We plant grass on moving sand by burying rope that carries the seed, and hand gangs can't keep up. We want a battery-driven tracked robot that sows this rope; our own shop will build it, with plain sheet-metal, turning and welding machines.

1. Build 20 a year. It is a middle-priced working machine: cost matters, but a breakdown in the desert costs more.
2. Sow three rows at once, 750 mm apart, with the rope 15 to 40 mm deep (adjustable) and covered.
3. Take our rope maker's spools: 190 mm diameter, 120 mm wide, 16.4 mm bore, 330 m of 2.5 mm rope. Changing one needs no tools.
4. Each row keeps its depth where the sand lies 50 mm above or below its neighbours. All three together follow sand 150 mm above or below the level under the tracks.
5. Sow at 0.8 m/s or more for 3 hours on a charge. Expect 1,200 N of draft from the three rows.
6. Climb dune faces of 15 degrees while sowing, and stand braked on them.
7. Mean ground pressure below 15 kPa.
8. For travel, lift the sowing gear 140 mm clear of level ground, with 100 kg of extra load where it is carried. Thus loaded it must not tip on 15 degrees.
9. Fit a covered trailer: 3.8 m long, 2.3 m wide, 1.8 m high, and 700 kg without the extra load.
10. Follow a planned path by satellite to within 50 mm, and know its heading when standing still. Use our 150 mm survey antennas, with 5/8-11 UNC threads. Remote control as well.
11. Emergency stop on the machine and by radio. Panel controls fit 22 mm holes to IEC 60947-5-1.
12. Work in blown sand and sun, from -20 to 50 °C.
13. Drive motors and electrics must come out without dismantling the tracks.

## Design

**What the sand asks for**

I budget 550 kg, but a first weigh-up of the pieces comes nearer 630 kg, so I check the hard cases at 630 (6.18 kN). On a 15 degree face the slope takes 1.60 kN, rolling at an assumed 0.2 takes 1.19 kN and the rows take 1.2 kN: 4.0 kN in all.

Ground pressure sets the tracks. A 230 mm belt with 1,085 mm between its end road wheels gives 6,180 / (2 × 0.23 × 1.085) = 12.4 kPa.

**Keeping the nose down**

The sowing gear hangs far behind the tracks, so the heavy things go forward: the 70 kg battery low in the hull, and the drives at the front. I consider rear sprockets. I estimate the machine's mass centre 323 mm ahead of the last road wheel and 440 mm up. With 100 kg raised 619 mm behind that wheel, the combined centre is 194 mm ahead and 481 mm up, and it tips at about 22 degrees. Moving 60 kg of drives back by 1.25 m leaves 91 mm, and it tips at 11. The sprockets stay in front, with their axis 440 mm up, out of the sand.

**Drive**

Each track has its own motor, so steering needs no differential. The sprocket has 11 teeth at 72 mm pitch, a pitch radius of 126 mm. The 4.0 kN climb asks 252 N m of each. A 2 kW servo motor gives 6.4 N m; through a 45:1 planetary reducer at 0.91 that is 262 N m continuous, where 40:1 would give only 233. I allow 350 at peak, and the drivers' current limit of 60 A holds it there, or a snagged row would bend the toolbar. At 3,000 rpm the belts do 0.88 m/s.

A reducer shouldn't carry the track's 3.9 kN pull. The sprocket shaft runs in its own turned housing on two 30209 tapered roller bearings, about 93 mm apart, with the sprocket 70 mm outside the outer one. That bearing sees 3.9 × 163 / 93 = 6.8 kN, light work for its size. The shaft's weakest place is the 35 mm end in the reducer: counted as the 25 mm core between its keyways, 350 N m gives 114 MPa of shear and the brake's 450 gives 147, easy for 42CrMo4. There are two keys at each end, since one would see about 190 MPa on its side in the reducer.

The housing bolts to a 3 mm hull wall, which alone would flex. A 6 mm doubler, the hull's nose and a bulkhead behind the drive take the twist.

**Wheels inside the track**

Fixed wheels would put a whole side of the robot on one stone. I use five swing arms a side, each giving its wheel 31 mm of rise against a coil spring, with a polyurethane stop inside the coil. The last arm's stop is 10 mm taller and ends the rise at 20 mm, so that a raised load tilts the robot back less. The end and fourth stations carry the belt's pull and the raised gear, so they get 9.5 mm wire with 1.26 kN of preload; the others have 7.5 mm wire and 0.62 kN. At full stroke the heavy springs see about 820 MPa, which calls for shot-peened, preset wire.

Road wheels, top rollers and idlers share one axle, one bearing boss and 6205 bearings behind cassette seals. Boss seats are bored after welding, because welding pulls them out of round. A screw and recoil spring push the idler out with about 3.1 kN.

**Lifting and floating**

The rows clamp to a 60 × 60 × 3 mm toolbar on a parallelogram, so they stay level as they rise. One self-locking screw actuator of 250 mm stroke lies across the diagonal. At the bottom its lever is 143 mm against the load's 350; with about 120 kg of gear and 100 kg of payload it needs 2.16 × 350 / 143 = 5.3 kN, from 6 kN.

A plain pin at the actuator's end would hold the toolbar at a fixed height, leaving only each row's own float of about 63 mm either way. The brief wants 150. So the pin runs in a 140 mm slot. With the actuator right out it stands near the middle, and the toolbar floats 128 mm up and 157 down.

If one outer row snags and both tracks pull at peak, 5.6 kN acts 420 mm outside the toolbar's lug: 189 MPa of bending. It also acts up to about 540 mm below the bar and twists it, with about 155 MPa of shear. Together that counts as 330 MPa against the 355 of S355, but the shock of stopping 630 kg from 0.88 m/s comes on top. It has to be worked out before release, and may ask for a shear bolt in each row.

**A row**

Two 266 mm parallel links carry each row, with a tension spring to press it down. A notched disc of wear steel cuts 22 mm deep, limited by drums on both sides. A shoe deepens the slot, a bent stainless tube lays the rope, and a steel wheel closes the sand. Sliding the tube in its clamp sets the depth from 10 to 50 mm.

Disc and press wheel share a rocking beam. Draft acts well below its pivot and tends to lift the tail, so a compression spring on a 103 mm lever holds it down with about 90 N m. The spool turns on a 16 mm spindle, braked by a felt washer and a knurled hand nut.

**Body, electrics and heat**

At 20 a year, moulds for a plastic body would cost more than they save. The shell is 1.5 mm steel in flat facets, laser-cut, bent and welded. The hull is sheet too, frames are sawn tube, and pins and bosses are turned. Only tyres, at 400 a year, justify a simple rubber mould. Depth drums are spun, which needs just a former. Edges that a hand meets are broken before powder coating.

The two antennas stand 1,854 mm apart, on a front mast and a rear tower, to give heading at standstill. The tower overhangs so that the headstock can rise behind and below it.

A 51.2 V, 150 Ah battery holds 7.7 kWh. Motors, reducers, bearings, actuator, belts and electronics are bought, but for a small controller board of our own. The cabinet sits under a hatch, with filtered fans blowing in so that dust stays out. A 230 m³/h filter fan cools battery and then motors; 430 W of drive loss warms that air by about 6 K. Power cables run along the right of the hull and signals along the left. The actuator's lead hangs in a slack loop, and all leads of hatch and tower meet in one plug.

**Building and mending it**

The welded undercarriage comes first, then arms and wheels, hull, drives and belts. Battery, deck and cabinet follow, then hitch and rows, and the shell last. The battery is plugged in only once the cabinet is wired. For service the shell lifts off after its screws, the front antenna and one plug, and the gearmotors come out through a window in the deck.

**Check against the brief**

- Volume and price: the processes suit 20 a year; not costed. Keyways, ground seats, springs, tyres and the controller board must be ordered outside the shop.
- Rows and depth: met, three at 750 mm, 10 to 50 mm deep. Covering is to be tested.
- Spools: met, changed by hand. One lasts only about 6 minutes at 0.88 m/s, so refilling sets the day's pace.
- Following the ground: met, about 63 mm for each row and 190 mm or more for the set.
- Speed: not shown. The belts do 0.88 m/s, so slip above 9% misses the 0.8 asked. It has to be measured at full draft; if it's more, the motors must turn faster.
- Three hours: to be tested. At 0.8 m/s, 2.44 kN takes about 2.5 kW with losses and electronics, or 3.1 h to flat. That leaves no reserve for slip, cold or ageing: a bigger battery has to be worked out.
- Climbing 15 degrees: to be tested. At 630 kg it needs 252 N m of the continuous 262, which leaves only 4% in hand on a rolling drag that has to be measured. Dry sand may also give too little grip with full draft: the climb asks 0.67 of the weight on the face, and sand that shears at 32 degrees gives 0.62. The openers must be made to pull less.
- Holding: met; the 10 N m motor brakes give 450 N m at each sprocket against 117 needed, payload included.
- Ground pressure: met unladen, 12.4 kPa of 15. With the payload it's 14.3; if the robot weighs over 663 kg, the belts must widen.
- Lift: missed with the full load, by estimate. Unladen the gear clears 160 mm with the arms settled, 150 with the tubes set for 40 mm; I estimate that 100 kg more tilts the robot back by another degree, which costs about 30 mm at the tubes. That leaves 120 mm of the 140, so the actuator's upper pin must move up. About 30 mm would lift the gear 26 mm more, but leave the set only 159 mm of following downward. How the rows then come down, with the guide shoes in the sand before the press wheels carry them, has to be worked out first. The actuator has only 13% in hand.
- Tipping: met at a standstill, by estimate: 22 degrees on stiff wheels, about 19 once the load presses the last arms onto their stops; with 31 mm of rise there it would be 18. They settle 2 to 3 degrees even without payload. Starting or stopping at 0.5 m/s² would cost 3 degrees, so the drivers' ramps are set to 0.3, which costs under 2. Brakes that drop at once in an emergency stop would be far harsher when backing downhill, so the safety relay first has the drivers ramp down, and cuts torque and drops the brakes after 3.5 s. From 0.88 m/s the ramp takes 2.9 s and 1.3 m, so the navigation computer holds backing to 0.2 m/s, which stops in 7 cm. A driver that fails to ramp runs on until the relay cuts it, up to 3.1 m ahead or 0.7 m back, and a dead battery still drops the brakes at once. Both stay open: a sudden loaded stop from 0.2 m/s downhill has to be summed, with weaker brakes if it tips the robot, and a failed ramp needs a monitor. All this is to be tried loaded on the slope with an emergency stop, the robot roped against tipping.
- Trailer: met, at most 3.4 m long, 2.01 wide and 1.52 high; 630 kg is still to be weighed.
- Path within 50 mm, heading at standstill and remote control: to be tested.
- Stops and controls: met in layout; the panel holes are 22.3 mm, and two buttons and the radio all drop a safety relay. One button sits on the front hatch. The other is for whoever changes spools: it sits in the tower's rear face, 1.34 m up and a step away from the outer spools.
- Sand, sun and temperature: to be tested, above all the seals and the battery at 50 °C.
- Access: met; the reducer's 170 mm flange passes the 187 mm window, and the cabinet lifts off the deck.

**Before anyone stands behind it on a dune**

The higher actuator pin isn't yet in the model that follows. It holds up the release, and comes before the lifting trial. The toolbar's shock load holds up the release too, and the sum for a sudden stop and the ramp monitor come before any trial on a slope.

Current limit, ramps, backing speed and the relay's delay are settings, which no drawing shows. All four are checked with the tracks off the ground, and the lift is tried on level ground, before any trial on a slope.

design.py (build123d, millimetres) builds the pieces and their assembly, and ends with product, the parts list, where each made piece names the folder of its shop programs. Its other words: bodies: what moves as one, the first standing still; joins: how the copies of a body hold; joints: a tree, each at 0 in the pose drawn; stops: copies that meet at the end of a range; loops: pins that close a linkage; couples: gears, screws, belts and cables; followers: pushed along until they touch; rolls: how it runs on the floor; springs: their two ends; cables: drawn only; order: each copy with the way it comes from, and how far; show: about six seconds of the product at work; along: threaded on before the wire is fixed; digs: goes into the ground; yearly: how many are made in a year; spec: the ratings, loads, sizes and flows of such a product; drives: what moves each axis; tools: tool points with their payload; tolerances: datums, sizes and fits that matter, by piece. Part 1 of 5:

FILE: design.py
"""Tracked desert seed-rope robot with three row units. It drives toward -x; its left side is -y."""

import math

from build123d import *


# ---- Shell. Sizes are those of the inner skin; the sheet lies outside it.
SKIRT_T, HOOD_T = 1.5, 1.5
BEND_R = {1.5: 2, 2: 2.5, 3: 4, 4: 5}  # inside radius for each sheet thickness
EDGE_BREAK = 0.2  # at 45 degrees, on the cut edges of panels, plates and tubes that are too long to tumble
SKIRT_X0, SKIRT_X1, SKIRT_Y = -848, 876, 718
HEM_FRONT, HEM_REAR, BROW_Z = 495, 463, 647
LEDGE_Z, LEDGE_X0, LEDGE_X1, LEDGE_Y0, LEDGE_IN, LEDGE_LIP = 798, -754, 834, 647, 555, 30
CHAMFER_X, CHAMFER_FRONT, CHAMFER_REAR = -690, 22, 130  # the 45 degree shoulder widens toward the rear
ARCH_X, ARCH_Z, ARCH_R = -832, 709, 125
HOOD_Z, HOOD_X0, HOOD_X1, HOOD_Y = LEDGE_Z + SKIRT_T, -750, 829, 586
ROOF_Z, ROOF_X0, ROOF_X1, ROOF_Y = 1065, -79, 800, 314
TOWER_Z, TOWER_X0, TOWER_X1, TOWER_X2 = 1410, 393, 800, 1066
NOTCH_Z, CHIN_Z, TOWER_FOOT, TOWER_LAP = 1183, 1262, 34, 38
SLOT_Y, SLOT_Z = 88, 1010  # way out for the top link and the actuator
SHELL_SCREW_X, SHELL_SCREW_Y = (-608, -522, -193, 346), 604
TOWER_SCREW_X, TOWER_SCREW_Y, LAP_SCREW = 374, (-230, -152, 152, 230), 22
CAMERA_S, PUCK_Y = 150, 210  # under the tower's chin
REAR_STOP = (-80, 1336)  # y and z of the second stop button, in the tower's rear face
ROOF_WINDOW = (430, 760, 250)  # under the tower
SADDLE_X, SADDLE = 17, (20, 30, 26)  # one screw in the roof; it holds a saddle for the hatch's leads

# ---- Hatch, measured up the hood's front slope from its lower edge
HATCH_S0, HATCH_S1, HATCH_Y, HATCH_H, HATCH_GAP = 120, 620, 260, 25, 2
OPENING, BAFFLE_S = (138, 556, 240), 568  # the baffle seals ahead of the hinges
GASKET_T, GASKET_W = 3, 14
HINGE_S, HINGE_H, HINGE_Y, HINGE_L, HINGE_PITCH = 619, 17, 188, 84, 64
HINGE_SCREW_S, HINGE_FOOT_S = 591, 642
LATCH_S, CONTROL_S, CONTROL_PITCH, CONTROL_HOLE, CONTROL_L = 152, 208, 72, 22.3, 40  # holes to IEC 60947-5-1

# ---- Antennas, on 5/8-11 UNC studs
DOME_D, STUD_D, STUD_PITCH, STUD_L, RELIEF = 150, 15.875, 2.309, 20, (12.6, 3.5)
REAR_DOME_X, FOOT_H, FOOT_TAIL, TNC_R, TNC_D = 938, 56, 16, 45, 11.1  # each dome's TNC socket, 7/16-28, lies behind its stud
ROOF_LEAD_X, ROOF_LEAD_HOLE = 1003, 12
COAX_WAY, ROOF_DOUBLER, MAST_LEAD_Z = 5.2, (236, 120, 3), 845
MAST_X, MAST_Z0, MAST_Z1, MAST, MAST_WALL, MAST_ARM_Z, MAST_CAP_T = -916, 315, 902, 40, 2, 362, 6
MAST_FLANGE, COAX_HOLE, MAST_BOLTS = (130, 90, 6), 20, [(y, z) for y in (-48, 48) for z in (-28, 28)]

# ---- Shell frame
FRAME, FRAME_WALL, FRAME_X, RAIL_X = 30, 2, (-570, TOWER_SCREW_X), (-640, 392)
HOOP_Y, FOOT_T, FOOT_PITCH = 280, 6, 76
RIVET_HOLE, RIVET_HEAD, RIVET_L = 9, 1.5, 11.5  # M6 rivet nuts

# ---- Hull
HULL_T, HULL_X0, HULL_X1, HULL_Y, HULL_Z0, HULL_Z1 = 3, -756, 660, 430, 233, 570
KNEE_X, KNEE_Z, HULL_FLANGE, FLANGE_Y = -690, 296, 42, 404
WALL_T, DECK_T, DOUBLER_T, SILL, SILL_WALL = 5, 3, 6, 60, 3
SEAL_T, SEAL_GAP = 1.5, 1.25  # the rubber gaskets of deck, motor cover and cabinet lid, as cut and as squeezed
DECK_SCREWS = [(x, y) for x in (-730, -390, -245, -100, 45, 190, 590) for y in (-FLANGE_Y, FLANGE_Y)]
SILL_SCREWS = (-220, -110, 110, 220)
BULKHEAD_X, BULKHEAD_Z, BULKHEAD_T, BULKHEAD_LIP = -554, 500, 2, 25
NOSE_LIP, RIB_Y, RIB_H = 33, 28, 28
MOTOR_WINDOW, COVER_X, COVER_Y = (-745, -558, 365), (-776, -545), (-350, -175, 0, 175, 350)  # the gearmotors lift out here
BATTERY, BATTERY_X, STRAP_PITCH, STRAP_W, STRAP_T, STRAP_FOOT, CRADLE_T = (520, 640, 230), -240, 320, 40, 3, 44, 2
PAD, PAD_GAP, BED = (36, 560, 5), 4, (500, 50, 10)  # rubber under each strap; and under the battery, which it lifts over the cross beam's bolts
HULL_FAN, HULL_FAN_X = (250, 223), 455  # flange and cut-out; it blows filtered air over the battery, then the motors
HULL_VENT, HULL_VENTS = (150, 125), [(-652, y) for y in (-270, 270)]  # where that air leaves, in the motor cover

# ---- Track and running gear; y is measured from the middle of a track
TRACK_Y, TRACK_W, BELT_T, TREAD_H, CORD, LINKS, TRACK_PITCH = 595, 230, 12, 14, 7, 51, 72
GUIDE_H, GUIDE_Y, SPROCKET_HOLE = 22, (14, 57), (34, 20)
SPROCKET, SPROCKET_R, TEETH, TOOTH, SPROCKET_T = (-650, 440), 119, 11, (28, 12, 22), 12  # tooth: foot, tip, height
ROLLER, ROLLER_D, POST_FOOT_W = (-36, 395), 150, 84
IDLER, IDLER_D = (701, 266), 190
WHEEL_D, TYRE_T, TYRE_CROWN = 120, 6, 0.8
WHEEL_Z = TREAD_H + BELT_T + WHEEL_D / 2
WHEELS = [(-515, 1), (-240, 1), (30, 1), (330, -1), (570, -1)]  # x, and the side on which the arm's pivot lies
WHEEL_WEB, WHEEL_WEB_T, WHEEL_FACE, WHEEL_HUB_D, IDLER_WALL, TYRE_RIB = 60, 6, 100, 42, 4, (12, 2)
ARM_X, ARM_Z, ARM_T, ARM_SWING, EYE_R = 120, 74, 10, 14, 40
FINGER_X, FINGER_H, FINGER_SLOT = 14, 79, (38, 12)  # each arm's droop stop stands in a slot of the top strip
SEAT_X, SEAT_Z, SEAT_T, SPIGOT_H, BUFFER = 110, 127, 5, 8, (48, 70)
LAST_BUFFER_H, LAST_SWING = 80, 9  # the last arm of each side stops sooner, against tipping back
ROAD_SPRING = dict(wire=7.5, outer=65, active_coils=4.5, free_length=118, fitted_length=101)
END_SPRING, END_STATIONS = dict(wire=9.5, outer=69, active_coils=4.25, free_length=115, fitted_length=101), (1, 4, 5)  # these bear the track's pull and the raised hitch
FORK, SIDE_T, STRIP_T, STRIP_X, SIDE_Z0 = 74, 5, 8, (-540, 596), 138
BEAM, BEAM_WALL, BEAM_X, BEAM_BOLT_Y, BEAM_SLEEVE = 50, 3, (-320, 388), (-360, -150, 150, 360), (14, 20)
GUIDE, GUIDE_WALL, GUIDE_X0, SLIDER, SLIDER_X0, SLIDER_CAP_T, IDLER_TRAVEL = 50, 4, 170, 40, 420, 8, 60
NUT_PLATE_T, SCREW_L, SCREW_TRAVEL, NIPPLE_X = 16, 130, 80, 520
RECOIL_SPRING = dict(wire=8, outer=40, active_coils=15, free_length=193, fitted_length=155)  # 1.9 kN in the track; it takes up 65 of belt, and the arms free 31
RECOIL = 5  # how far the idler gives before it meets its stop; beyond that the sprung end wheels give
SCRAPER_Z, SCRAPER_T, BLADE_T, SCRAPER_BOLT_Y = 315, 8, 10, 20

# ---- Bearings and pivots
AXLE_BEARING, DRIVE_BEARING, ROW_BEARING = (25, 52, 15), (45, 85, 20.75), (16, 35, 11)  # 6205, 30209, 6202-16
FITS, HUB_PLAY = {25: 0.01, 45: 0.02, 35: -0.015, 52: 0.015, 85: -0.025}, 0.04  # shafts about k6 and m6; bores that turn M7, the 6205's H7, the cups' N7
SEAL_L, END_PLAY, AXLE_SEAL_D, ROW_SEAL_D = 7, 0.4, 32, 22  # a seal lies outside each ball bearing; the pair stands that much wider than its shoulders
BOSS_L, WHEEL_BOSS_D, PIVOT_BOSS_L, PIVOT_BOSS_D, AXLE_END = 70, 62, 71, 30, 59
PIN_D, PIN_PLAY, PIN_HOLE, PIN_HEAD, CLIP = 16, 0.05, 16.2, (24, 4), (12, 23, 1.3)  # groove to DIN 6799
BUSH_D, BUSH_L, BUSH_FLANGE, FLANGED_BUSH_L = 18, 20, (24, 1), 17
CLEAR = {3: 3.4, 4: 4.5, 5: 5.5, 6: 6.6, 8: 9, 10: 11, 12: 13.5}
CLINCH_HOLE = {4: 5.4, 5: 6.4, 6: 8.7}
TAP_DRILL = {3: 2.5, 4: 3.3, 5: 4.2, 6: 5, 8: 6.8, 10: 8.5, 12: 10.2, 16: 14}

# ---- Track drive; places are distances from the robot's middle plane
HOUSING_W0, HOUSING_W1, HOUSING_D, HOUSING_FLANGE_D, SPIGOT_D, DRIVE_PCD = 404, 550, 100, 170, 110, 145
INNER_BEARING_W, OUTER_BEARING_W, SEAL_W, LOCK_NUT_T = 422, 515, 540, 10
SHAFT_W0, SHAFT_IN_D, SHAFT_OUT_D, COLLAR_D = 356, 35, 40, 55
HUB_W0, HUB_W1, HUB_FLANGE_D, HUB_FLANGE_T, HUB_D, HUB_PCD, END_CAP_T = 552, 612, 124, 12, 70, 98, 6
INNER_KEY, OUTER_KEY, KEY_DEPTH, KEY_ROOM, KEYWAY_R = (10, 8, 45, 381), (12, 8, 50, 582), 5, 3.3, 0.5  # DIN 6885 A, two of each: width, height, length, place
MOTOR_W0, MOTOR_W1, MOTOR_SQUARE, MOTOR_SHAFT, RATIO = 35, 255, 130, (22, 48), 45

# ---- Hitch
LOW_PIVOT, HITCH_PIN, TOP_PIVOT, ACTUATOR_BASE = (775, 500), (1180, 570), (705, 845), (700, 960)  # fixed pivots
LINK_Y, LIFT_TUBE, LIFT_WALL, LUG_T, ACTUATOR_R, CROSS_R = 330, 50, 3, 8, 275, 355
HITCH_TOWER_Y, HITCH_TOWER_T, TOP_LINK_W, ACTUATOR_EYE = 47, 8, 32, 30
ACTUATOR_IN, ACTUATOR_OUT = 110, 140
FLOAT_SLOT, SLOT_ANGLE = 140, -63  # with the actuator right out, the hitch floats in the middle of this slot and rests on the rows
TOOLBAR, TOOLBAR_TUBE, TOOLBAR_WALL, TOOLBAR_Y, CAP_T = (1255, 575), 60, 3, 1000, 3
APEX, APEX_TUBE, LEG, LEG_WALL, LEG_Y = (1196, 943), 50, 40, 3, (282, 34)

# ---- Row unit
ROWS = (-750, 0, 750)
CLAMP, CLAMP_BOLTS = (150, 124, 10), [(y, z) for y in (-56, 56) for z in (-37, 37)]
UPPER_PIVOT, LOWER_PIVOT, LINK_L, LINK_ANGLE, FLOAT = (1394, 651), (1405, 570), 266, -37, 30
LINK_W, LINK_T, CHEEK_T, STOP_D = 32, 20, 8, 16
DOWN_SPRING, DOWN_SPRING_Y = dict(wire=5.5, outer=32, active_coils=28, free_length=218, fitted_length=235), 40  # behind the links, it adds 90 to 300 N to a row's weight
ROCK_PIVOT, ROCK, BELLY = (1723, 390), (-3, 7), 60
ROCK_SPRING = dict(wire=6, outer=44, active_coils=10, free_length=132, fitted_length=92)  # in the beam, it holds the press wheel down against the draft with 90 N m
ROCK_STOP, ROCK_ARM, TAIL_W, ROCK_NUT, ROCK_SCREW_L, ROCK_SCREW_OUT, ROCK_PAD_T = (52, -BELLY - STOP_D / 2), 103, 20, (30, 10), 90, 15, 8  # from the rock pivot
DISC, DISC_D, DISC_T, NOTCHES, NOTCH_D, BEVEL, DISC_LAND = (1357, 191), 320, 3, 20, 30, 15, 0.5
NOTCH_PCD, RIM_BEVELS = DISC_D - 2, [(DISC_LAND, BEVEL), (DISC_LAND - EDGE_BREAK, 45)]  # height and angle of the bevel, and of the break at its foot
DRUM_D, DRUM_T, DRUM_DISH, DRUM_R = 276, 2, 6, 6
PRESS, PRESS_D, PRESS_W, RIM_T, WEB_T = (2218, 188), 210, 76, 2.5, 3
ROW_PLATE_T, ROW_TOP_Z, ROW_TOP_X, ROW_HUB = 5, 356, (1812, 2012), (48, 64)
SCRAPER_X, ROPE_X, ROPE_TUBE, ROPE_TOP, ROPE_KNEE, ROPE_BEND = 1503, 1892, (20, 3), 388, 100, (60, 45, 32)  # foot of the guide
HOLDER = (38, 30)  # under the top plate; the guide slides in it, to lay the rope 10 to 50 deep
SHOE, SHOE_T = [(-85, -12), (-55, -62), (-28, -62), (-28, -12)], 4  # from the centre of the guide's bend; it parts the sand ahead of the tube
POST_AHEAD, POST_LEAN, POST_L, POST_D, SOCKET, ROCK_EYE = 66, 19, 236, 16, (38, 34, 6), 26
SPOOL_D, SPOOL_W, SPOOL_RECESS, ROPE_D, SPINDLE_HEAD, FELT_T = 190, 120, 16, 168, (40, 30), 3
BRAKE_SPRING = dict(wire=1.4, outer=13, active_coils=4, free_length=18, fitted_length=13)

# ---- Cabinet
CABINET_X, CABINET, CABINET_T, CABINET_LIP, LID_T = -210, (540, 700, 155), 3, 26, 2
MOUNT, MOUNTS = (30, 20), [(x, y) for x in (-235, 235) for y in (-320, 320)]
FAN, FAN_PITCH, FAN_Z, FAN_Y, VENT_Y = (92, 25), 82.5, 75, 52, (-250, 172)  # both fans blow in at the rear; the air leaves at the front
POWER, SIGNAL = 1, -1  # the sides of the two ports
PORT_Y, PORT_Z, PORT_D, DECK_PORT_X = 220, 100, {POWER: 80, SIGNAL: 50}, 190
WAYS = {POWER: (9, 20, 10, 10, 10, 5, 20, 5), SIGNAL: (7, 5, 6, 7)}  # the cables in each port
DECK_WAYS = {POWER: (1, 3, 4, 6), SIGNAL: (0, 1, 2, 3)}  # those that come up from the hull
BOARD, BOARD_AT, BOARD_HOLE, STANDOFF_H = (130, 90, 1.6), (150, -75), 5, 10
BOARD_PLUGS = {"supply": (-52, 16), "safe": (-52, -16), "coil": (-24, 35), "right fan": (0, 35), "left fan": (24, 35), "CAN": (-24, -35), "start": (4, -35), "mode": (30, -35)}
UNITS = {  # middle on the cabinet's floor, length, width, height, screws, terminals
    "Left servo driver": (-135, 105, 180, 110, 55, 4, 6),
    "Right servo driver": (-135, 240, 180, 110, 55, 4, 6),
    "Main fuse": (185, 280, 80, 36, 30, 2, 2),
    "Charge fuse": (165, 325, 60, 24, 26, 2, 2),
    "Contactor": (60, 195, 76, 56, 62, 2, 4),
    "Precharge resistor": (60, 280, 50, 20, 18, 2, 2),
    "Minus busbar": (135, 115, 130, 30, 24, 2, 4),
    "Converter": (135, 35, 160, 80, 40, 2, 3),
    "Navigation computer": (-135, -250, 170, 120, 55, 4, 7),
    "RTK receiver": (-175, -125, 110, 80, 36, 2, 4),
    "Radio": (-175, -20, 90, 60, 30, 2, 4),
    "Safety relay": (-35, -20, 110, 24, 75, 2, 7),
    "Terminal strip": (-15, -125, 120, 44, 42, 2, 8),
    "Actuator driver": (90, -265, 110, 70, 36, 2, 5),
    "Brake chopper": (-60, 322, 110, 44, 45, 2, 3),
}
DECK_UNITS = {"Brake resistor": (440, 290, 300, 70, 34, 4, 2)}  # likewise, on the deck
EAR, EAR_T, TERMINAL_H = 14, 3, 10
WALL_UNITS, WALL_UNIT, WALL_UNIT_Z, WALL_UNIT_HOLE, WALL_UNIT_PITCH = {"Isolator": 20, "Charge socket": -65}, (66, 50), 110, 40, 52  # in the front wall, by y
SHELL_SOCKET_Y, SHELL_PLUG_L = -145, 70  # in the rear wall; all leads of hatch and tower end in its plug

# ======== Geometry helpers
X, Y, Z = Vector(1, 0, 0), Vector(0, 1, 0), Vector(0, 0, 1)


def seat_d(d):
    return d + FITS[d]


def polar(length, degrees, start=(0, 0)):
    return start[0] + length * math.cos(math.radians(degrees)), start[1] + length * math.sin(math.radians(degrees))


def less(point, origin):
    return point[0] - origin[0], point[1] - origin[1]


def circle_of(d, count, first=0):
    return [polar(d / 2, first + 360 * k / count) for k in range(count)]


def side_view(point, y=0):
    return Vector(point[0], y, point[1])


def sides(ring):
    return list(zip(ring, [*ring[1:], ring[0]]))


def tangents(circles):
    """The straight runs (start, end, heading) of a band laid anticlockwise round circles (u, v, r); r < 0 is a hollow."""
    runs = []
    for a, b in sides(circles):
        du, dv = less(b, a)
        heading = math.degrees(math.atan2(dv, du) - math.asin((b[2] - a[2]) / math.hypot(du, dv)))
        runs.append((polar(a[2], heading - 90, a), polar(b[2], heading - 90, b), heading))
    return runs


def rounded(corners, r):
    """The circles that round an anticlockwise polygon's corners; a third number gives a corner its own radius."""
    circles = []
    for before, corner, after in zip([corners[-1], *corners], corners, [*corners[1:], corners[0]]):
        a, b = (Vector(*less(p, corner)).normalized() for p in (before, after))
        radius = corner[2] if len(corner) > 2 else r
        middle = Vector(*corner[:2]) + (a + b).normalized() * (radius / math.sin(math.radians(a.get_angle(b) / 2)))
        circles.append((middle.X, middle.Y, math.copysign(radius, b.cross(a).Z)))
    return circles


def oblong(u0, u1, v0, v1, r=3):
    return rounded([(u0, v0), (u1, v0), (u1, v1), (u0, v1)], r)


def centred(width, height, r=3):
    return oblong(-width / 2, width / 2, -height / 2, height / 2, r)


def outline(circles):
    """The face inside that band."""
    runs = tangents(circles)
    with BuildLine() as band:
        for (start, end, heading), (following, _, _) in sides(runs):
            Line(start, end)
            if math.dist(end, following) > 1e-6:
                TangentArc(end, following, tangent=polar(1, heading))
    return Face(band.wire())


def profile(circles, holes=(), windows=(), plane=Plane.XY):
    """A sketch: an outline with round holes (u, v, d) and windows."""
    with BuildSketch(plane) as sketch:
        add(outline(circles))
        for window in windows:
            add(outline(window), mode=Mode.SUBTRACT)
        for u, v, d in holes:
            with Locations((u, v)):
                Circle(d / 2, mode=Mode.SUBTRACT)
    return sketch.sketch


def plate(circles, t, holes=(), windows=(), plane=Plane.XZ):
    """A cut plate that lies half on each side of the plane."""
    with BuildPart() as part:
        extrude(profile(circles, holes, windows, plane), amount=t / 2, both=True)
    return part.part


def disc(d, t, holes=()):
    """A round plate on z = 0, with holes (u, v, d)."""
    with BuildPart() as part:
        with BuildSketch():
            Circle(d / 2)
            for u, v, hole in holes:
                with Locations((u, v)):
                    Circle(hole / 2, mode=Mode.SUBTRACT)
        extrude(amount=t)
    return part.part


def sized(places, d):
    return [(u, v, d) for u, v in places]


def box_tube(size, wall, length):
    """Square tube along z, from 0."""
    with BuildPart() as part:
        with BuildSketch():
            RectangleRounded(size, size, 1.5 * wall)
            RectangleRounded(size - 2 * wall, size - 2 * wall, 0.5 * wall, mode=Mode.SUBTRACT)
        extrude(amount=length)
    return part.part


def drilled(part, holes):
    """The part with holes (mouth, way in, d, depth)."""
    with BuildPart() as result:
        add(part)
        for mouth, way, d, depth in holes:
            with BuildSketch(Plane(Vector(mouth), z_dir=way)):
                Circle(d / 2)
            extrude(amount=depth, mode=Mode.SUBTRACT)
    return result.part


def turned(corners, zero=0):
    """A half section of (diameter, z) or (diameter, z, chamfer), revolved about z; z = zero becomes the origin."""
    points = []
    for before, corner, after in zip([corners[-1], *corners], corners, [*corners[1:], corners[0]]):
        a, here, b = (Vector(p[0] / 2, p[1] - zero) for p in (before, corner, after))
        points += [here + (p - here).normalized() * corner[2] for p in (a, b)] if len(corner) > 2 else [here]
    with BuildPart() as part:
        with BuildSketch(Plane.XZ):
            with BuildLine():
                Polyline(*points, close=True)
            make_face()
        revolve(axis=Axis.Z)
    return part.part


def sleeve(bore, outside, length, edge=0, start=0):
    broken = (edge,) if edge else ()
    return turned([(bore, start, *broken), (outside, start, *broken), (outside, start + length, *broken), (bore, start + length, *broken)])


def tapped_end(d, depth, face, way):
    """Half section of a blind tapped hole, from its mouth to the drill's point."""
    core, floor = TAP_DRILL[d], face + way * (depth + 0.6 * d)
    return [(d, face), (d, face + way * depth), (core, face + way * depth), (core, floor), (0, floor + way * 0.18 * core)]


def normal(ring):
    return sum((a.cross(b) for a, b in sides(ring)), Vector()).normalized()


def set_back(ring, on, way, depth):
    """What is left of a facet beyond a line that lies so deep from one of its sides."""
    kept = []
    for a, b in sides(ring):
        da, db = (a - on).dot(way) - depth, (b - on).dot(way) - depth
        kept += [a] * (da >= 0) + ([a + (b - a) * (da / (da - db))] if da * db < 0 else [])
    return kept


def folded(facets, t, outward):
    """Sheet on flat facets, on the side that outward shows for the first; a facet is bent from the earlier one whose side it shares."""
    rings, bends, r = [[Vector(p) for p in facet] for facet in facets], [], BEND_R[t]
    if normal(rings[0]).dot(outward) < 0:
        rings[0].reverse()
    for k, ring in enumerate(rings[1:], 1):
        j, a, b = next((j, a, b) for j in range(k) for a, b in sides(rings[j]) if a in ring and b in ring)
        if (a, b) in sides(ring):
            ring.reverse()
        bends.append((j, k, a, (b - a).normalized()))
    normals, zones = [normal(ring) for ring in rings], []
    for j, k, a, along in bends:
        angle, convex = normals[j].get_angle(normals[k]), normals[j].cross(normals[k]).dot(along) > 0
        depth, ways = (r if convex else r + t) * math.tan(math.radians(angle / 2)), (normals[j].cross(along), along.cross(normals[k]))
        rings[j], rings[k] = set_back(rings[j], a, ways[0], depth), set_back(rings[k], a, ways[1], depth)
        zones.append((angle, convex, depth, ways))
    with BuildPart() as part:
        for (j, k, a, along), (angle, convex, depth, ways) in zip(bends, zones):
            spans = [[(p - a).dot(along) for p in rings[i] if abs((p - a).dot(way) - depth) < 1e-5] for i, way in zip((j, k), ways)]
            start, end = (a + ways[0] * depth + along * s for s in (max(map(min, spans)), min(map(max, spans))))
            section = Face(Wire.make_polygon([start, end, end + normals[j] * t, start + normals[j] * t]))
            revolve(section, Axis(start - normals[j] * r, along) if convex else Axis(start + normals[j] * (r + t), -along), angle)
        for ring, n in zip(rings, normals):
            extrude(Face(Wire.make_polygon(ring)), amount=t, dir=n)
    return part.part


def on_seam(point):
    """Whether a point lies on the root of one of the corner welds, left or right."""
    left = (point.X, -abs(point.Y), point.Z)
    return any(math.isclose(math.dist(a, left) + math.dist(left, b), math.dist(a, b)) for a, b in SEAMS)


def cut_edges(part):
    """Each flat face of a sheet piece, with those of its edges that are no bend, round hole or root of a weld."""
    t = 2 * part.volume / part.area  # mean thickness
    bends = [face for face in part.faces().filter_by(GeomType.CYLINDER) if max(edge.length for edge in face.edges().filter_by(GeomType.LINE)) > 2 * t]
    bent = {edge for face in bends for edge in face.edges()}
    flats = [face for face in part.faces().filter_by(GeomType.PLANE) if face.area > t * face.outer_wire().length]
    return [(face, [edge for edge in face.edges() if edge.length > 2 * HOOD_T and not (edge in bent or edge.is_closed or on_seam(edge @ 0.5))]) for face in flats]


def tube_ends(part):
    """Both sawn faces of a tube along z, with their edges."""
    return [(face, face.edges()) for face in part.faces().filter_by(Axis.Z)]


def into_face(face, edge, s):
    """The way from a place on an edge into its face."""
    up = face.normal_at()
    return up.cross(edge % s) * (1 if face.is_inside(edge @ 0.5 + up.cross(edge % 0.5) * EDGE_BREAK) else -1)


def dressed(part, which=cut_edges):
    """The piece with a chamfer along those edges."""
    wedges = []
    for face, edges in which(part):
        for edge in edges:
            up, inward = face.normal_at(), into_face(face, edge, 0)
            section = Face(Wire.make_polygon([edge @ 0 + (inward * u + up * v) * EDGE_BREAK for u, v in ((2, 1), (-1, 1), (-1, -2))]))
            wedges.append(Solid.sweep(section, edge))
    with BuildPart() as result:
        add(part)
        add(wedges, mode=Mode.SUBTRACT)
    return result.part


def across(stations):
    """The facets of a sheet that is bent across the robot, from stations (x, half width, z)."""
    return [[(x0, -y0, z0), (x0, y0, z0), (x1, y1, z1), (x1, -y1, z1)] for (x0, y0, z0), (x1, y1, z1) in zip(stations, stations[1:])]


def lengthwise(stations, x0, x1):
    """The facets of a sheet that is bent along x, from stations (y, z)."""
    return [[(x0, *a), (x1, *a), (x1, *b), (x0, *b)] for a, b in zip(stations, stations[1:])]


def tray(x, y, z0, z1, gap=0.4):
    """The facets of a floor with four walls, whose corners stand a little open."""
    floor = [Vector(-x, -y, z0), Vector(x, -y, z0), Vector(x, y, z0), Vector(-x, y, z0)]
    rise = Z * (z1 - z0)
    root, walls = rise.normalized() * gap, []
    for a, b in sides(floor):
        inset = (b - a).normalized() * gap
        walls.append([a, b, b - inset + root, b - inset + rise, a + inset + rise, a + inset + root])
    return [floor, *walls]


def mirrored(facets):
    return [[Vector(p[0], -p[1], p[2]) for p in map(tuple, facet)] for facet in facets]


def facet_plane(facet):
    """The plane of a flat panel of the shell's left side, facing out."""
    ring = [Vector(p) for p in facet]
    n = normal(ring)
    return Plane(ring[0], x_dir=ring[1] - ring[0], z_dir=n if n.Y < 0 else -n)


def panel(facet, t):
    with BuildPart() as part:
        extrude(Face(Wire.make_polygon([facet_plane(facet).to_local_coords(Vector(p)) for p in facet])), amount=t, dir=Z)
    return part.part


def both_sides(facet, t):
    """The places of a flat panel: left, and turned over on the right."""
    left = facet_plane(facet)
    origin, x_dir, z_dir = mirrored([[left.origin + left.z_dir * t, left.x_dir, -left.z_dir]])[0]
    return [left.location, Plane(origin, x_dir=x_dir, z_dir=z_dir).location]


def on(point, axis, x_dir=None):
    """The place of a piece whose z lies along axis."""
    axis = Vector(axis).normalized()
    return Plane(Vector(point), x_dir=x_dir or (Y if abs(axis.X) > 0.99 else (X - axis * axis.X)), z_dir=axis).location


def pitched(point, degrees=0, y=0):
    """The place of a piece drawn in side view, its +x raised by that angle."""
    return Pos(side_view(point, y)) * Rot(0, -degrees, 0)


# ======== Sizes that follow from those above
def shoulder(x):
    return CHAMFER_FRONT + (CHAMFER_REAR - CHAMFER_FRONT) * (x - CHAMFER_X) / (SKIRT_X1 - CHAMFER_X)


def ledge_edge(x):
    return Vector(x, shoulder(x) - SKIRT_Y, LEDGE_Z)


def side_edge(x):
    return Vector(x, -SKIRT_Y, LEDGE_Z - shoulder(x))


BROW, LEDGE_CORNER = Vector(SKIRT_X0, -SKIRT_Y, BROW_Z), Vector(LEDGE_X0, -LEDGE_Y0, LEDGE_Z)
CORNER_PLANE = facet_plane([BROW, LEDGE_CORNER, side_edge(CHAMFER_X)])
SHOULDER_TIP = Vector(CORNER_PLANE.intersect(Axis(ledge_edge(0), ledge_edge(1) - ledge_edge(0))))
LIP_CORNER = LEDGE_CORNER + (SHOULDER_TIP - LEDGE_CORNER) * (LEDGE_LIP / (SHOULDER_TIP.X - LEDGE_X0))
SKIRT_CORNER = [BROW, LEDGE_CORNER, SHOULDER_TIP, side_edge(CHAMFER_X)]
HOOD_SIDE = [(HOOD_X0, -HOOD_Y, HOOD_Z), (HOOD_X1, -HOOD_Y, HOOD_Z), (ROOF_X1, -ROOF_Y, ROOF_Z), (ROOF_X0, -ROOF_Y, ROOF_Z)]
SLOPE, BACK = Vector(ROOF_X0 - HOOD_X0, 0, ROOF_Z - HOOD_Z).normalized(), Vector(HOOD_X1 - ROOF_X1, 0, HOOD_Z - ROOF_Z).normalized()
HOOD_FACE = Plane((HOOD_X0, 0, HOOD_Z), x_dir=SLOPE, z_dir=SLOPE.cross(Y)).offset(HOOD_T)  # outside of the front slope
HOOD_BACK = Plane((ROOF_X1, 0, ROOF_Z), x_dir=BACK, z_dir=BACK.cross(Y)).offset(HOOD_T)  # outside of the rear, x down it
ROOF_TOP = ROOF_Z + HOOD_T
TOWER_HEEL, TOWER_NOTCH = (HOOD_BACK.origin + BACK * ((z - HOOD_BACK.origin.Z) / BACK.Z) for z in (ROOF_TOP, NOTCH_Z))
TOWER_Y = ROOF_Y - HOOD_T
TOWER_SIDE = [(x, -TOWER_Y, z) for x, z in ((TOWER_X0, ROOF_TOP), (TOWER_HEEL.X, ROOF_TOP), (TOWER_NOTCH.X, NOTCH_Z), (TOWER_X2, CHIN_Z), (TOWER_X2, TOWER_Z), (TOWER_X1, TOWER_Z))]
FLOOR_Z, UNDER_DECK = HULL_Z0 + HULL_T, HULL_Z1 + SEAL_GAP
SEAMS = [*sides(SKIRT_CORNER), *sides(HOOD_SIDE), *sides(TOWER_SIDE),  # here the bent panels keep a square inner edge, to be fitted up and welded
         ((SKIRT_X0, -SKIRT_Y, HEM_FRONT), BROW), ((SKIRT_X1, -SKIRT_Y, HEM_REAR), side_edge(SKIRT_X1)),
         (side_edge(SKIRT_X1), ledge_edge(LEDGE_X1)), ((TOWER_X2, -TOWER_Y, CHIN_Z), (TOWER_X2, TOWER_Y, CHIN_Z)),
         *[((x, -HOOD_Y, HOOD_Z), (x, HOOD_Y, HOOD_Z)) for x in (HOOD_X0, HOOD_X1)], ((KNEE_X, -HULL_Y, FLOOR_Z), (KNEE_X, HULL_Y, FLOOR_Z)),
         *[[(x, HULL_FLANGE + HULL_T - HULL_Y, z) for x in (HULL_X0, HULL_X1)] for z in (HULL_Z1 - HULL_T, HULL_Z1)]]  # the sill butts on these, under the deck
DECK_Z, BATTERY_Z = UNDER_DECK + DECK_T, FLOOR_Z + CRADLE_T + BED[2]
COVER_Z, STRAP_H = DECK_Z + SEAL_GAP + LID_T, BATTERY_Z + BATTERY[2] + PAD_GAP - FLOOR_Z
WALL_X, SILL_Y = HULL_X1 + WALL_T, HULL_Y - HULL_T - HULL_FLANGE - 0.1
STRIP_Z = HULL_Z0 + STRIP_T
PIVOT_Z = WHEEL_Z + ARM_Z
RAIL_Z, ROOF_BAR_Z = LEDGE_Z - RIVET_HEAD, ROOF_Z - RIVET_HEAD  # their tops; the shell rests on the rivet nuts
POST_Z0, POST_Z1 = DECK_Z + FOOT_T, RAIL_Z - FRAME
COVER_SCREWS = [[(x, y) for y in COVER_Y] for x in COVER_X]  # into the nose, and into the deck
FRAME_BOLTS = [(x + dx, y) for x in FRAME_X for dx in (-FOOT_PITCH / 2, FOOT_PITCH / 2) for y in (-FLANGE_Y, FLANGE_Y)]
STRAP_Y = BATTERY[1] / 2 + 0.5
STRAP_BOLTS = [(BATTERY_X + dx, y * (STRAP_Y + STRAP_FOOT - 14)) for dx in (-STRAP_PITCH / 2, STRAP_PITCH / 2) for y in (-1, 1)]
CABINET_Z = DECK_Z + MOUNT[1] + CABINET_T
LID_END, LID_OUT, LID_IN = CABINET[0] / 2 + CABINET_LIP - 9, CABINET[1] / 2 + CABINET_LIP - 9, 12  # the rows of screws round each half of the lid
LID_SCREWS, STRIP_SCREWS, HALF_LID_SCREWS = ([(x, side * y) for x in (-240, -80, 80, 240) for side in (-1, 1)] for y in (LID_OUT, LID_IN, (LID_OUT - LID_IN) / 2))
END_SCREWS = [(x, y) for x in (-LID_END, LID_END) for y in (-80, 80)]
HALF_LID_SCREWS += END_SCREWS
LID_SCREWS += [(x, y + side * (LID_OUT + LID_IN) / 2) for x, y in END_SCREWS for side in (-1, 1)]
HALF_LID = centred(2 * LID_END + 18, LID_OUT + LID_IN - 1, 2)
SLOTS = {POWER: [*circle_of(48, 7), (0, 0)], SIGNAL: circle_of(24, 4, 45)}  # up, and sideways, in a port
SHELL_WAYS = dict(zip(("mode", "start", "stop", "dome", "camera", "radio", "rear stop"), [*circle_of(26, 6, 60), (0, 0)]))  # likewise, in the shell's plug
BOARD_HOLES = [(x * (BOARD[0] / 2 - BOARD_HOLE), y * (BOARD[1] / 2 - BOARD_HOLE)) for x in (-1, 1) for y in (-1, 1)]
FAN_HOLES = [(u * FAN_PITCH / 2, v * FAN_PITCH / 2) for u in (-1, 1) for v in (-1, 1)]
WALL_UNIT_SCREWS = [(u * WALL_UNIT_PITCH / 2, v * WALL_UNIT_PITCH / 2) for u in (-1, 1) for v in (-1, 1)]
WALL_UNIT_POSTS = circle_of(WALL_UNIT[0] / 2, 2, 90)
LIFT = less(HITCH_PIN, LOW_PIVOT)
LIFT_L, LIFT_ANGLE = math.hypot(*LIFT), math.degrees(math.atan2(LIFT[1], LIFT[0]))
TOP_PIN, ACTUATOR_PIN = polar(LIFT_L, LIFT_ANGLE, TOP_PIVOT), polar(ACTUATOR_R, LIFT_ANGLE, LOW_PIVOT)
ACTUATOR_L = math.dist(ACTUATOR_BASE, ACTUATOR_PIN)
TOP_LINK_Y = HITCH_TOWER_Y + HITCH_TOWER_T + 0.5  # inner face of a top link
APEX_Y = TOP_LINK_Y + LINK_T + 0.5
LEG_FOOT, LEG_HEAD = Vector(TOOLBAR[0], -LEG_Y[0], TOOLBAR[1] + TOOLBAR_TUBE / 2), Vector(APEX[0], -LEG_Y[1], APEX[1] - APEX_TUBE / 2)
LEG_PLANE = Plane(on(LEG_FOOT, LEG_HEAD - LEG_FOOT))
CHEEK_Y = (LINK_T + 1 + CHEEK_T) / 2
UPPER_PIN, LOWER_PIN = polar(LINK_L, LINK_ANGLE, UPPER_PIVOT), polar(LINK_L, LINK_ANGLE, LOWER_PIVOT)
POST_FOOT = polar(POST_AHEAD, 180 - POST_LEAN, polar(ROCK_EYE, 90 - POST_LEAN, ROCK_PIVOT))
SPOOL = polar(POST_L, 90 - POST_LEAN, POST_FOOT)
GRIPS = {  # what each pin passes through
    "Fork pin": FORK + 2 * SIDE_T,
    "Link pin": 2 * CHEEK_Y + CHEEK_T,
    "Spring pin": 2 * CHEEK_Y + CHEEK_T,
    "Hitch pin": FORK + 2 * LUG_T,
    "Actuator pin": ACTUATOR_EYE + 1 + 2 * LUG_T,
    "Tower pin": 2 * (HITCH_TOWER_Y + HITCH_TOWER_T),
    "Top pivot pin": 2 * (TOP_LINK_Y + LINK_T),
    "Headstock pin": 2 * (APEX_Y + HITCH_TOWER_T),
}


def float_stop():
    """Where one pin between the links stops the upper going down and the lower going up."""
    clear = (LINK_W + STOP_D) / 2
    hanging = Axis(Vector(*polar(clear, LINK_ANGLE - 90, UPPER_PIVOT)), Vector(*polar(1, LINK_ANGLE)))
    raised = Plane(Vector(*polar(clear, LINK_ANGLE + FLOAT + 90, LOWER_PIVOT)), z_dir=Vector(*polar(1, LINK_ANGLE + FLOAT + 90)))
    return tuple(Vector(raised.intersect(hanging)))[:2]


def rock_stop(rock=0):
    """The beam's cross bar at that rock: nose down it meets the carrier's belly, nose up its tail."""
    bar = Vector(ROCK_STOP).rotate(Axis.Z, ROCK[0] - rock)
    return ROCK_PIVOT[0] + bar.X, ROCK_PIVOT[1] + bar.Y


def track_circles(offset):
    """The wheels that shape a track, anticlockwise, grown by offset."""
    wheels = [(*SPROCKET, SPROCKET_R), *[(WHEELS[k][0], WHEEL_Z, WHEEL_D / 2) for k in (0, -1)], (*IDLER, IDLER_D / 2), (*ROLLER, ROLLER_D / 2)]
    return [(x, z, r + offset) for x, z, r in wheels]


def track_stations(phase):
    """Place and heading of each link on the cord line, counted from where the track meets the sprocket."""
    circles = track_circles(CORD)
    runs, legs = tangents(circles), []
    for circle, before, run in zip(circles, [runs[-1], *runs], runs):
        legs += [(math.radians((run[2] - before[2]) % 360) * circle[2], before[2], circle), (math.dist(run[0], run[1]), run[2], run[0])]
    pitch, stations = sum(leg[0] for leg in legs) / LINKS, []
    for k in range(LINKS):
        s, i = (k + phase) * pitch, 0
        while s > legs[i][0]:
            s, i = s - legs[i][0], i + 1
        _, heading, start = legs[i]
        heading += math.degrees(s / start[2]) if i % 2 == 0 else 0
        stations.append(Location(polar(s, heading, start) if i % 2 else polar(start[2], heading - 90, start), heading))
    return stations


def unit_screws(name):
    _, _, length, width, _, count, _ = (UNITS | DECK_UNITS)[name]
    return [(u * (length + EAR) / 2, v) for u in (-1, 1) for v in ((0,) if count == 2 else (12 - width / 2, width / 2 - 12))]


def unit_terminals(name):
    _, _, length, _, _, _, count = (UNITS | DECK_UNITS)[name]
    return [(length * ((k + 0.5) / count - 0.5), 0) for k in range(count)]


TAIL_X, ROCK_Z = rock_stop(ROCK[1])[0] - STOP_D / 2, ROCK_PIVOT[1] - ROCK_ARM  # the tail's rear edge, and the rock spring's axis
ROCK_TIP_X = TAIL_X + ROCK_NUT[1] + ROCK_SCREW_OUT - ROCK_SCREW_L
ROCK_SEAT_X = ROCK_TIP_X - ROCK_PAD_T / 2 - ROCK_SPRING["fitted_length"]
UNIT_SCREWS, DECK_UNIT_SCREWS = ([(x + u, y + v) for name, (x, y, *_) in units.items() for u, v in unit_screws(name)] for units in (UNITS, DECK_UNITS))
VENT_SCREWS = [(y + u, FAN_Z + v) for y in VENT_Y for u, v in FAN_HOLES]
SPRING_X = [x + side * (ARM_X - SEAT_X) for x, side in WHEELS]
PIVOT_X = [x + side * ARM_X for x, side in WHEELS]
GUIDE_Z = STRIP_Z + GUIDE / 2
SLIDER_X1 = STRIP_X[1] + IDLER_TRAVEL
AXLE_COLLAR, ROW_COLLAR = BOSS_L / 2 - SEAL_L - AXLE_BEARING[2], ROW_HUB[1] / 2 - SEAL_L - ROW_BEARING[2]  # half of what lies between two bearings
PUSHER_X, PUSHER_T = SLIDER_X0 - RECOIL_SPRING["fitted_length"], 14
SPROCKET_W = TRACK_Y - SPROCKET_T / 2
FIRST_TOOTH = tangents(track_circles(CORD))[-1][2] - 90  # where the track meets the sprocket
HATCH_MID, GASKET_S = (HATCH_S0 + HATCH_S1) / 2, (HATCH_S0 - 3, BAFFLE_S + GASKET_W / 2)
HINGE_HOLES = [y + dy for y in (-HINGE_Y, HINGE_Y) for dy in (-HINGE_PITCH / 2, HINGE_PITCH / 2)]
CHIN = Plane((TOWER_X2, 0, CHIN_Z), x_dir=TOWER_NOTCH - Vector(TOWER_X2, 0, CHIN_Z), z_dir=(TOWER_NOTCH - Vector(TOWER_X2, 0, CHIN_Z)).cross(Y)).offset(HOOD_T)
SPOOL_Y = SPINDLE_HEAD[1] / 2 + FELT_T
BRAKE_Y = SPOOL_Y + SPOOL_W - SPOOL_RECESS


# ======== Shell
def skirt_front_blank():
    stations = [(SKIRT_X0, SKIRT_Y, HEM_FRONT), (SKIRT_X0, SKIRT_Y, BROW_Z), (LEDGE_X0, LEDGE_Y0, LEDGE_Z), (LIP_CORNER.X, -LIP_CORNER.Y, LEDGE_Z)]
    return folded(across(stations), SKIRT_T, -X)


def make_skirt_front():
    return dressed(skirt_front_blank())


def left_skirt_blank():
    low = HEM_REAR - 20
    side = [(SKIRT_X0, -SKIRT_Y, HEM_FRONT), (ARCH_X + 5, -SKIRT_Y, HEM_FRONT), (SKIRT_X1, -SKIRT_Y, low), side_edge(SKIRT_X1), side_edge(CHAMFER_X), BROW]
    chamfer_facet = [side_edge(CHAMFER_X), side_edge(SKIRT_X1), ledge_edge(LEDGE_X1), SHOULDER_TIP]
    ledge = [SHOULDER_TIP, ledge_edge(LEDGE_X1), (LEDGE_X1, -LEDGE_IN, LEDGE_Z), (LIP_CORNER.X, -LEDGE_IN, LEDGE_Z), LIP_CORNER]
    fall = (HEM_REAR - ARCH_Z) / (SKIRT_X1 - ARCH_X)
    arch = rounded([(ARCH_X, low - 50), (SKIRT_X1 + 50, low - 50), (SKIRT_X1 + 50, HEM_REAR + 50 * fall), (ARCH_X, ARCH_Z, ARCH_R)], 1)
    with BuildPart() as part:
        add(folded([side, chamfer_facet, ledge], SKIRT_T, -Y))
        extrude(profile(arch, plane=Plane.XZ.offset(SKIRT_Y)), amount=5, both=True, mode=Mode.SUBTRACT)
        with Locations(*[(x, -SHELL_SCREW_Y, LEDGE_Z + SKIRT_T) for x in SHELL_SCREW_X]):
            Hole(4, SKIRT_T)
    return part.part


def make_left_skirt():
    return dressed(left_skirt_blank())


def right_skirt_blank():
    with BuildPart() as part:
        add(mirror(left_skirt_blank(), Plane.XZ, mode=Mode.PRIVATE))
    return part.part


def make_right_skirt():
    return dressed(right_skirt_blank())


def make_skirt_corner():
    return panel(SKIRT_CORNER, SKIRT_T)


def left_rear_skirt_blank():
    knee, inner, top = side_edge(SKIRT_X1), (SKIRT_X1, -SLOT_Y, side_edge(SKIRT_X1).Z), [(LEDGE_X1, -y, LEDGE_Z) for y in (SLOT_Y, LEDGE_IN - 0.5)]
    back = [(SKIRT_X1, -SKIRT_Y, HEM_REAR), (SKIRT_X1, -SLOT_Y, HEM_REAR), inner, knee]
    lip = [*top, *[(LEDGE_X1 - LEDGE_LIP, y, z) for _, y, z in top[::-1]]]
    with BuildPart() as part:
        add(folded([back, [knee, inner, *top, ledge_edge(LEDGE_X1)], lip], SKIRT_T, X))
        notch = oblong(-LINK_Y - 40, -LINK_Y + 40, HEM_REAR - 30, knee.Z - 18, 10)  # for the lift arm
        extrude(profile(notch, plane=Plane.YZ.offset(SKIRT_X1)), amount=5, both=True, mode=Mode.SUBTRACT)
    return part.part


def make_left_rear_skirt():
    return dressed(left_rear_skirt_blank())


def right_rear_skirt_blank():
    with BuildPart() as part:
        add(mirror(left_rear_skirt_blank(), Plane.XZ, mode=Mode.PRIVATE))
    return part.part


def make_right_rear_skirt():
    return dressed(right_rear_skirt_blank())


def hood_top_blank():
    stations = [(HOOD_X0, HOOD_Y, HOOD_Z), (ROOF_X0, ROOF_Y, ROOF_Z), (ROOF_X1, ROOF_Y, ROOF_Z), (HOOD_X1, HOOD_Y, HOOD_Z)]
    cuts = [(HOOD_FACE, oblong(*OPENING[:2], -OPENING[2], OPENING[2], 15)),
            (Plane.XY.offset(ROOF_Z), oblong(*ROOF_WINDOW[:2], -ROOF_WINDOW[2], ROOF_WINDOW[2], 20)),
            (HOOD_BACK, oblong(ROOF_Z - SLOT_Z, ROOF_Z - HOOD_Z + 40, -SLOT_Y, SLOT_Y, 15))]
    with BuildPart() as part:
        add(folded(across(stations), HOOD_T, Z))
        for plane, window in cuts:
            extrude(profile(window, plane=plane), amount=5, both=True, mode=Mode.SUBTRACT)
        with Locations(HOOD_FACE), Locations(*[(HINGE_FOOT_S, y) for y in HINGE_HOLES]):
            Hole(CLEAR[5] / 2, 5)
        with Locations(*[(TOWER_SCREW_X, y, ROOF_TOP) for y in TOWER_SCREW_Y]):
            Hole(4, 5)
        with Locations((SADDLE_X, 0, ROOF_TOP)):
            Hole(CLEAR[5] / 2, 5)
        with Locations(HOOD_BACK), Locations(*[(LAP_SCREW, y) for y in TOWER_SCREW_Y]):
            Hole(CLINCH_HOLE[6] / 2, 5)
    return part.part


def make_hood_top():
    return dressed(hood_top_blank())


def hood_side_blank():
    return panel(HOOD_SIDE, HOOD_T)


def make_hood_side():
    return dressed(hood_side_blank())


def tower_front_blank():
    stations = [(TOWER_X0 - TOWER_FOOT, ROOF_TOP), (TOWER_X0, ROOF_TOP), (TOWER_X1, TOWER_Z), (TOWER_X2, TOWER_Z), (TOWER_X2, CHIN_Z)]
    with BuildPart() as part:
        add(folded(across([(x, TOWER_Y, z) for x, z in stations]), HOOD_T, Z))
        with Locations(*[(TOWER_SCREW_X, y, ROOF_TOP) for y in TOWER_SCREW_Y]):
            Hole(4, 5)
        with Locations((REAR_DOME_X, 0, TOWER_Z)):
            Hole(8.25, 5)
        with Locations((ROOF_LEAD_X, 0, TOWER_Z)):
            Hole(ROOF_LEAD_HOLE / 2, 5)
        with Locations(on((TOWER_X2, *REAR_STOP), X)):
            Hole(CONTROL_HOLE / 2, 5)
    return part.part


def make_tower_front():
    return dressed(tower_front_blank())


def tower_back_blank():
    lap = HOOD_BACK.from_local_coords((TOWER_LAP, 0))
    with BuildPart() as part:
        add(folded(across([(TOWER_X2, TOWER_Y, CHIN_Z), (TOWER_NOTCH.X, TOWER_Y, NOTCH_Z), (lap.X, TOWER_Y, lap.Z)]), HOOD_T, -Z))
        with Locations(HOOD_BACK), Locations(*[(LAP_SCREW, y) for y in TOWER_SCREW_Y]):
            Hole(4, 5)
        with Locations(CHIN), Locations((CAMERA_S, 0), (CAMERA_S, PUCK_Y)):
            Hole(8.25, 5)  # camera and radio antenna
    return part.part


def make_tower_back():
    return dressed(tower_back_blank())


def tower_side_blank():
    return panel(TOWER_SIDE, HOOD_T)


def make_tower_side():
    return dressed(tower_side_blank())


def make_roof_doubler():  # under the antenna foot
    return plate(centred(*ROOF_DOUBLER[:2], 15), ROOF_DOUBLER[2], [(0, 0, 16.5), (ROOF_LEAD_X - REAR_DOME_X, 0, 44)], plane=Plane.XY)


def hatch_blank():  # its corners are welded shut
    half = (HATCH_S1 - HATCH_S0) / 2
    with BuildPart() as part:
        add(folded(tray(half - HOOD_T, HATCH_Y - HOOD_T, HATCH_H - HOOD_T, HATCH_GAP), HOOD_T, Z))
        with Locations(*[(HINGE_S - HATCH_MID + 2, y) for y in (-HINGE_Y, HINGE_Y)]):
            Box(20, HINGE_L + 2, 3 * HATCH_H, mode=Mode.SUBTRACT)  # room for the hinges
        with Locations(*[(HINGE_SCREW_S - HATCH_MID, y, HATCH_H) for y in HINGE_HOLES]):
            Hole(CLEAR[5] / 2, 5)
        with Locations((LATCH_S - HATCH_MID, 0, HATCH_H), *[(CONTROL_S - HATCH_MID, k * CONTROL_PITCH, HATCH_H) for k in (-1, 0, 1)]):
            Hole(CONTROL_HOLE / 2, 5)
    return part.part

def hatch_edges(part):
    """The outer edges of the hatch, and inside it those of the hinges' notches; the others lie on its gasket or in its welded corners."""
    middle = part.bounding_box().center()
    return [(face, [edge for edge in edges if face.normal_at().dot(face.center() - middle) > 0 or abs(abs(edge.center().Y) - HINGE_Y) < HINGE_L / 2 + 2]) for face, edges in cut_edges(part)]


def make_hatch():
    return dressed(hatch_blank(), hatch_edges)


def make_hatch_baffle():
    y, top = HATCH_Y - HOOD_T, HATCH_H - HOOD_T
    return plate(rounded([(-y, HATCH_GAP), (y, HATCH_GAP), (y, top, BEND_R[HOOD_T]), (-y, top, BEND_R[HOOD_T])], 0.5), HOOD_T, plane=Plane.YZ)


def make_hatch_gasket():
    length, width = GASKET_S[1] - GASKET_S[0], 2 * HATCH_Y + 6
    return plate(centred(length, width, 5), GASKET_T, windows=[centred(length - 2 * GASKET_W, width - 2 * GASKET_W)], plane=Plane.XY)


def dome_stud(z):
    """Half section of a 5/8-11 UNC stud with its thread relief."""
    return [(RELIEF[0], z), (RELIEF[0], z + RELIEF[1]), (STUD_D, z + RELIEF[1]), (STUD_D, z + STUD_L, 1.4), (0, z + STUD_L)]


def make_antenna_foot():
    tail = [(0, -FOOT_TAIL), (16, -FOOT_TAIL, 1.2), (16, -1 - RELIEF[1]), (RELIEF[0], -1 - RELIEF[1]), (RELIEF[0], -1), (16, -1), (16, 0)]
    return turned([*tail, (32, 0), (32, 3), (22, 17), (16, 17), (16, 23), (22, 23), (22, 33, 1.5), (18, 33), (18, FOOT_H, 0.3), *dome_stud(FOOT_H)])


def mast_blank():
    return drilled(box_tube(MAST, MAST_WALL, MAST_Z1 - MAST_Z0), [((MAST / 2, 0, z - MAST_Z0), -X, COAX_HOLE, MAST_WALL) for z in (MAST_ARM_Z, MAST_LEAD_Z)])


def make_mast():
    return dressed(mast_blank(), tube_ends)


def make_mast_arm():
    return box_tube(MAST, MAST_WALL, HULL_X0 - HULL_T - MAST_FLANGE[2] - MAST_X - MAST / 2)


def make_mast_flange():
    return plate(centred(*MAST_FLANGE[:2], 10), MAST_FLANGE[2], [(0, 0, COAX_HOLE + 10), *sized(MAST_BOLTS, CLEAR[8])], plane=Plane.YZ)


def make_mast_cap():
    return turned([(0, 0), (56, 0, 0.5), (56, MAST_CAP_T, 0.5), *dome_stud(MAST_CAP_T)])


# ======== Shell frame
def make_frame_rail():
    return drilled(box_tube(FRAME, FRAME_WALL, RAIL_X[1] - RAIL_X[0]), [((FRAME / 2, 0, x - RAIL_X[0]), -X, RIVET_HOLE, FRAME_WALL) for x in SHELL_SCREW_X])


def make_frame_cross_tube():
    return box_tube(FRAME, FRAME_WALL, 2 * SHELL_SCREW_Y - FRAME)


def make_frame_post():
    return box_tube(FRAME, FRAME_WALL, POST_Z1 - POST_Z0)


def make_hoop_post():
    return box_tube(FRAME, FRAME_WALL, ROOF_BAR_Z - FRAME - RAIL_Z)


def make_roof_bar():
    half = HOOP_Y + FRAME / 2 + 5
    return drilled(box_tube(FRAME, FRAME_WALL, 2 * half), [((FRAME / 2, 0, half + y), -X, RIVET_HOLE, FRAME_WALL) for y in TOWER_SCREW_Y])


def make_frame_foot():
    return plate(centred(FOOT_PITCH + 30, 44, 6), FOOT_T, sized(circle_of(FOOT_PITCH, 2), CLEAR[6] + 1), plane=Plane.XY)


# ======== Hull
def drive_holes(at=(0, 0)):
    return [(*at, HOUSING_D + 0.4), *[(at[0] + u, at[1] + v, CLEAR[12]) for u, v in circle_of(DRIVE_PCD, 4, 45)]]


def hull_tub_blank():
    y, top = HULL_Y - HULL_T, HULL_Z1 - HULL_T
    chin = (Vector(KNEE_X - HULL_X0, FLOOR_Z - KNEE_Z)).normalized() * 4
    side = [(x, -y, z) for x, z in ((KNEE_X, FLOOR_Z), (HULL_X1, FLOOR_Z), (HULL_X1, top), (HULL_X0, top), (HULL_X0, KNEE_Z + 4), (HULL_X0 + chin.X, KNEE_Z + chin.Y))]
    left = [side, *lengthwise([(-y, top), (HULL_FLANGE - y, top)], HULL_X0, HULL_X1)]
    with BuildPart() as part:
        add(folded([*lengthwise([(-y, FLOOR_Z), (y, FLOOR_Z)], KNEE_X, HULL_X1), *left, *mirrored(left)], HULL_T, -Z))
        with BuildSketch(Plane.XZ):
            for u, v, d in drive_holes(SPROCKET):
                with Locations((u, v)):
                    Circle(d / 2)
        extrude(amount=HULL_Y, both=True, mode=Mode.SUBTRACT)
        for places, z, d in ((DECK_SCREWS + FRAME_BOLTS, HULL_Z1, CLINCH_HOLE[6]), (STRAP_BOLTS, FLOOR_Z, CLEAR[8]),
                             ([(x, y) for x in BEAM_X for y in BEAM_BOLT_Y], FLOOR_Z, CLEAR[12] + 0.5)):
            with Locations(*[(*p, z) for p in places]):
                Hole(d / 2, HULL_T)
    return part.part


def make_hull_tub():
    return dressed(hull_tub_blank())


def hull_nose_blank():
    stations = [(HULL_X0 - NOSE_LIP, HULL_Z1), (HULL_X0, HULL_Z1), (HULL_X0, KNEE_Z), (KNEE_X, FLOOR_Z)]
    holes = [((HULL_X0, y, MAST_ARM_Z + z), -X, d, HULL_T) for y, z, d in [(0, 0, COAX_HOLE), *sized(MAST_BOLTS, CLEAR[8])]]
    holes += [((*p, HULL_Z1), -Z, CLINCH_HOLE[6], HULL_T) for p in COVER_SCREWS[0]]
    return drilled(folded(across([(x, HULL_Y, z) for x, z in stations]), HULL_T, -Z), holes)


def make_hull_nose():
    return dressed(hull_nose_blank())


def make_nose_rib():  # behind the mast
    low, high = KNEE_Z + 4, HULL_Z1 - 8
    return plate(rounded([(0, low), (RIB_H, low + 10, 8), (RIB_H, MAST_ARM_Z + 60, 8), (10, high, 4), (0, high)], 1), HULL_T)


def make_hull_bulkhead():  # with the nose, it takes the tracks' pull off the hull's walls
    x, y = BULKHEAD_X, HULL_Y - HULL_T
    web = [(x, *p) for p in ((8 - y, FLOOR_Z), (y - 8, FLOOR_Z), (y, FLOOR_Z + 8), (y, BULKHEAD_Z), (-y, BULKHEAD_Z), (-y, FLOOR_Z + 8))]
    sheet = folded([web, *across([(x, y, BULKHEAD_Z), (x + BULKHEAD_LIP, y, BULKHEAD_Z)])], BULKHEAD_T, -X)
    return drilled(sheet, [((x, k * 260, MAST_ARM_Z), -X, 170, BULKHEAD_T) for k in (-1, 0, 1)])


def hull_rear_wall_blank():
    return plate(oblong(-HULL_Y, HULL_Y, 0, HULL_Z1 - HULL_Z0, 9), WALL_T, plane=Plane.YZ)


def make_hull_rear_wall():
    return dressed(hull_rear_wall_blank())


def make_hull_sill():
    return drilled(box_tube(SILL, SILL_WALL, 2 * SILL_Y), [((SILL / 2, 0, SILL_Y + y), -X, RIVET_HOLE, SILL_WALL) for y in SILL_SCREWS])


def make_drive_doubler():
    return plate(centred(208, 190, 30), DOUBLER_T, drive_holes())


def deck_outline():
    return oblong(HULL_X0 - NOSE_LIP, WALL_X - 1, -HULL_Y, HULL_Y, 8)


def make_deck():
    holes = [*sized(DECK_SCREWS + FRAME_BOLTS + COVER_SCREWS[0] + [(HULL_X1 - SILL / 2, y) for y in SILL_SCREWS], CLEAR[6] + 1), *sized([(CABINET_X + x, y) for x, y in MOUNTS], CLEAR[8]),
             *[(DECK_PORT_X, port * PORT_Y, d) for port, d in PORT_D.items()], *sized(COVER_SCREWS[1], CLINCH_HOLE[6]), *sized(DECK_UNIT_SCREWS, CLINCH_HOLE[4])]
    windows = [oblong(*MOTOR_WINDOW[:2], -MOTOR_WINDOW[2], MOTOR_WINDOW[2], 10), cut_out(HULL_FAN, HULL_FAN_X, 0)]
    return plate(deck_outline(), DECK_T, holes, windows, Plane.XY)
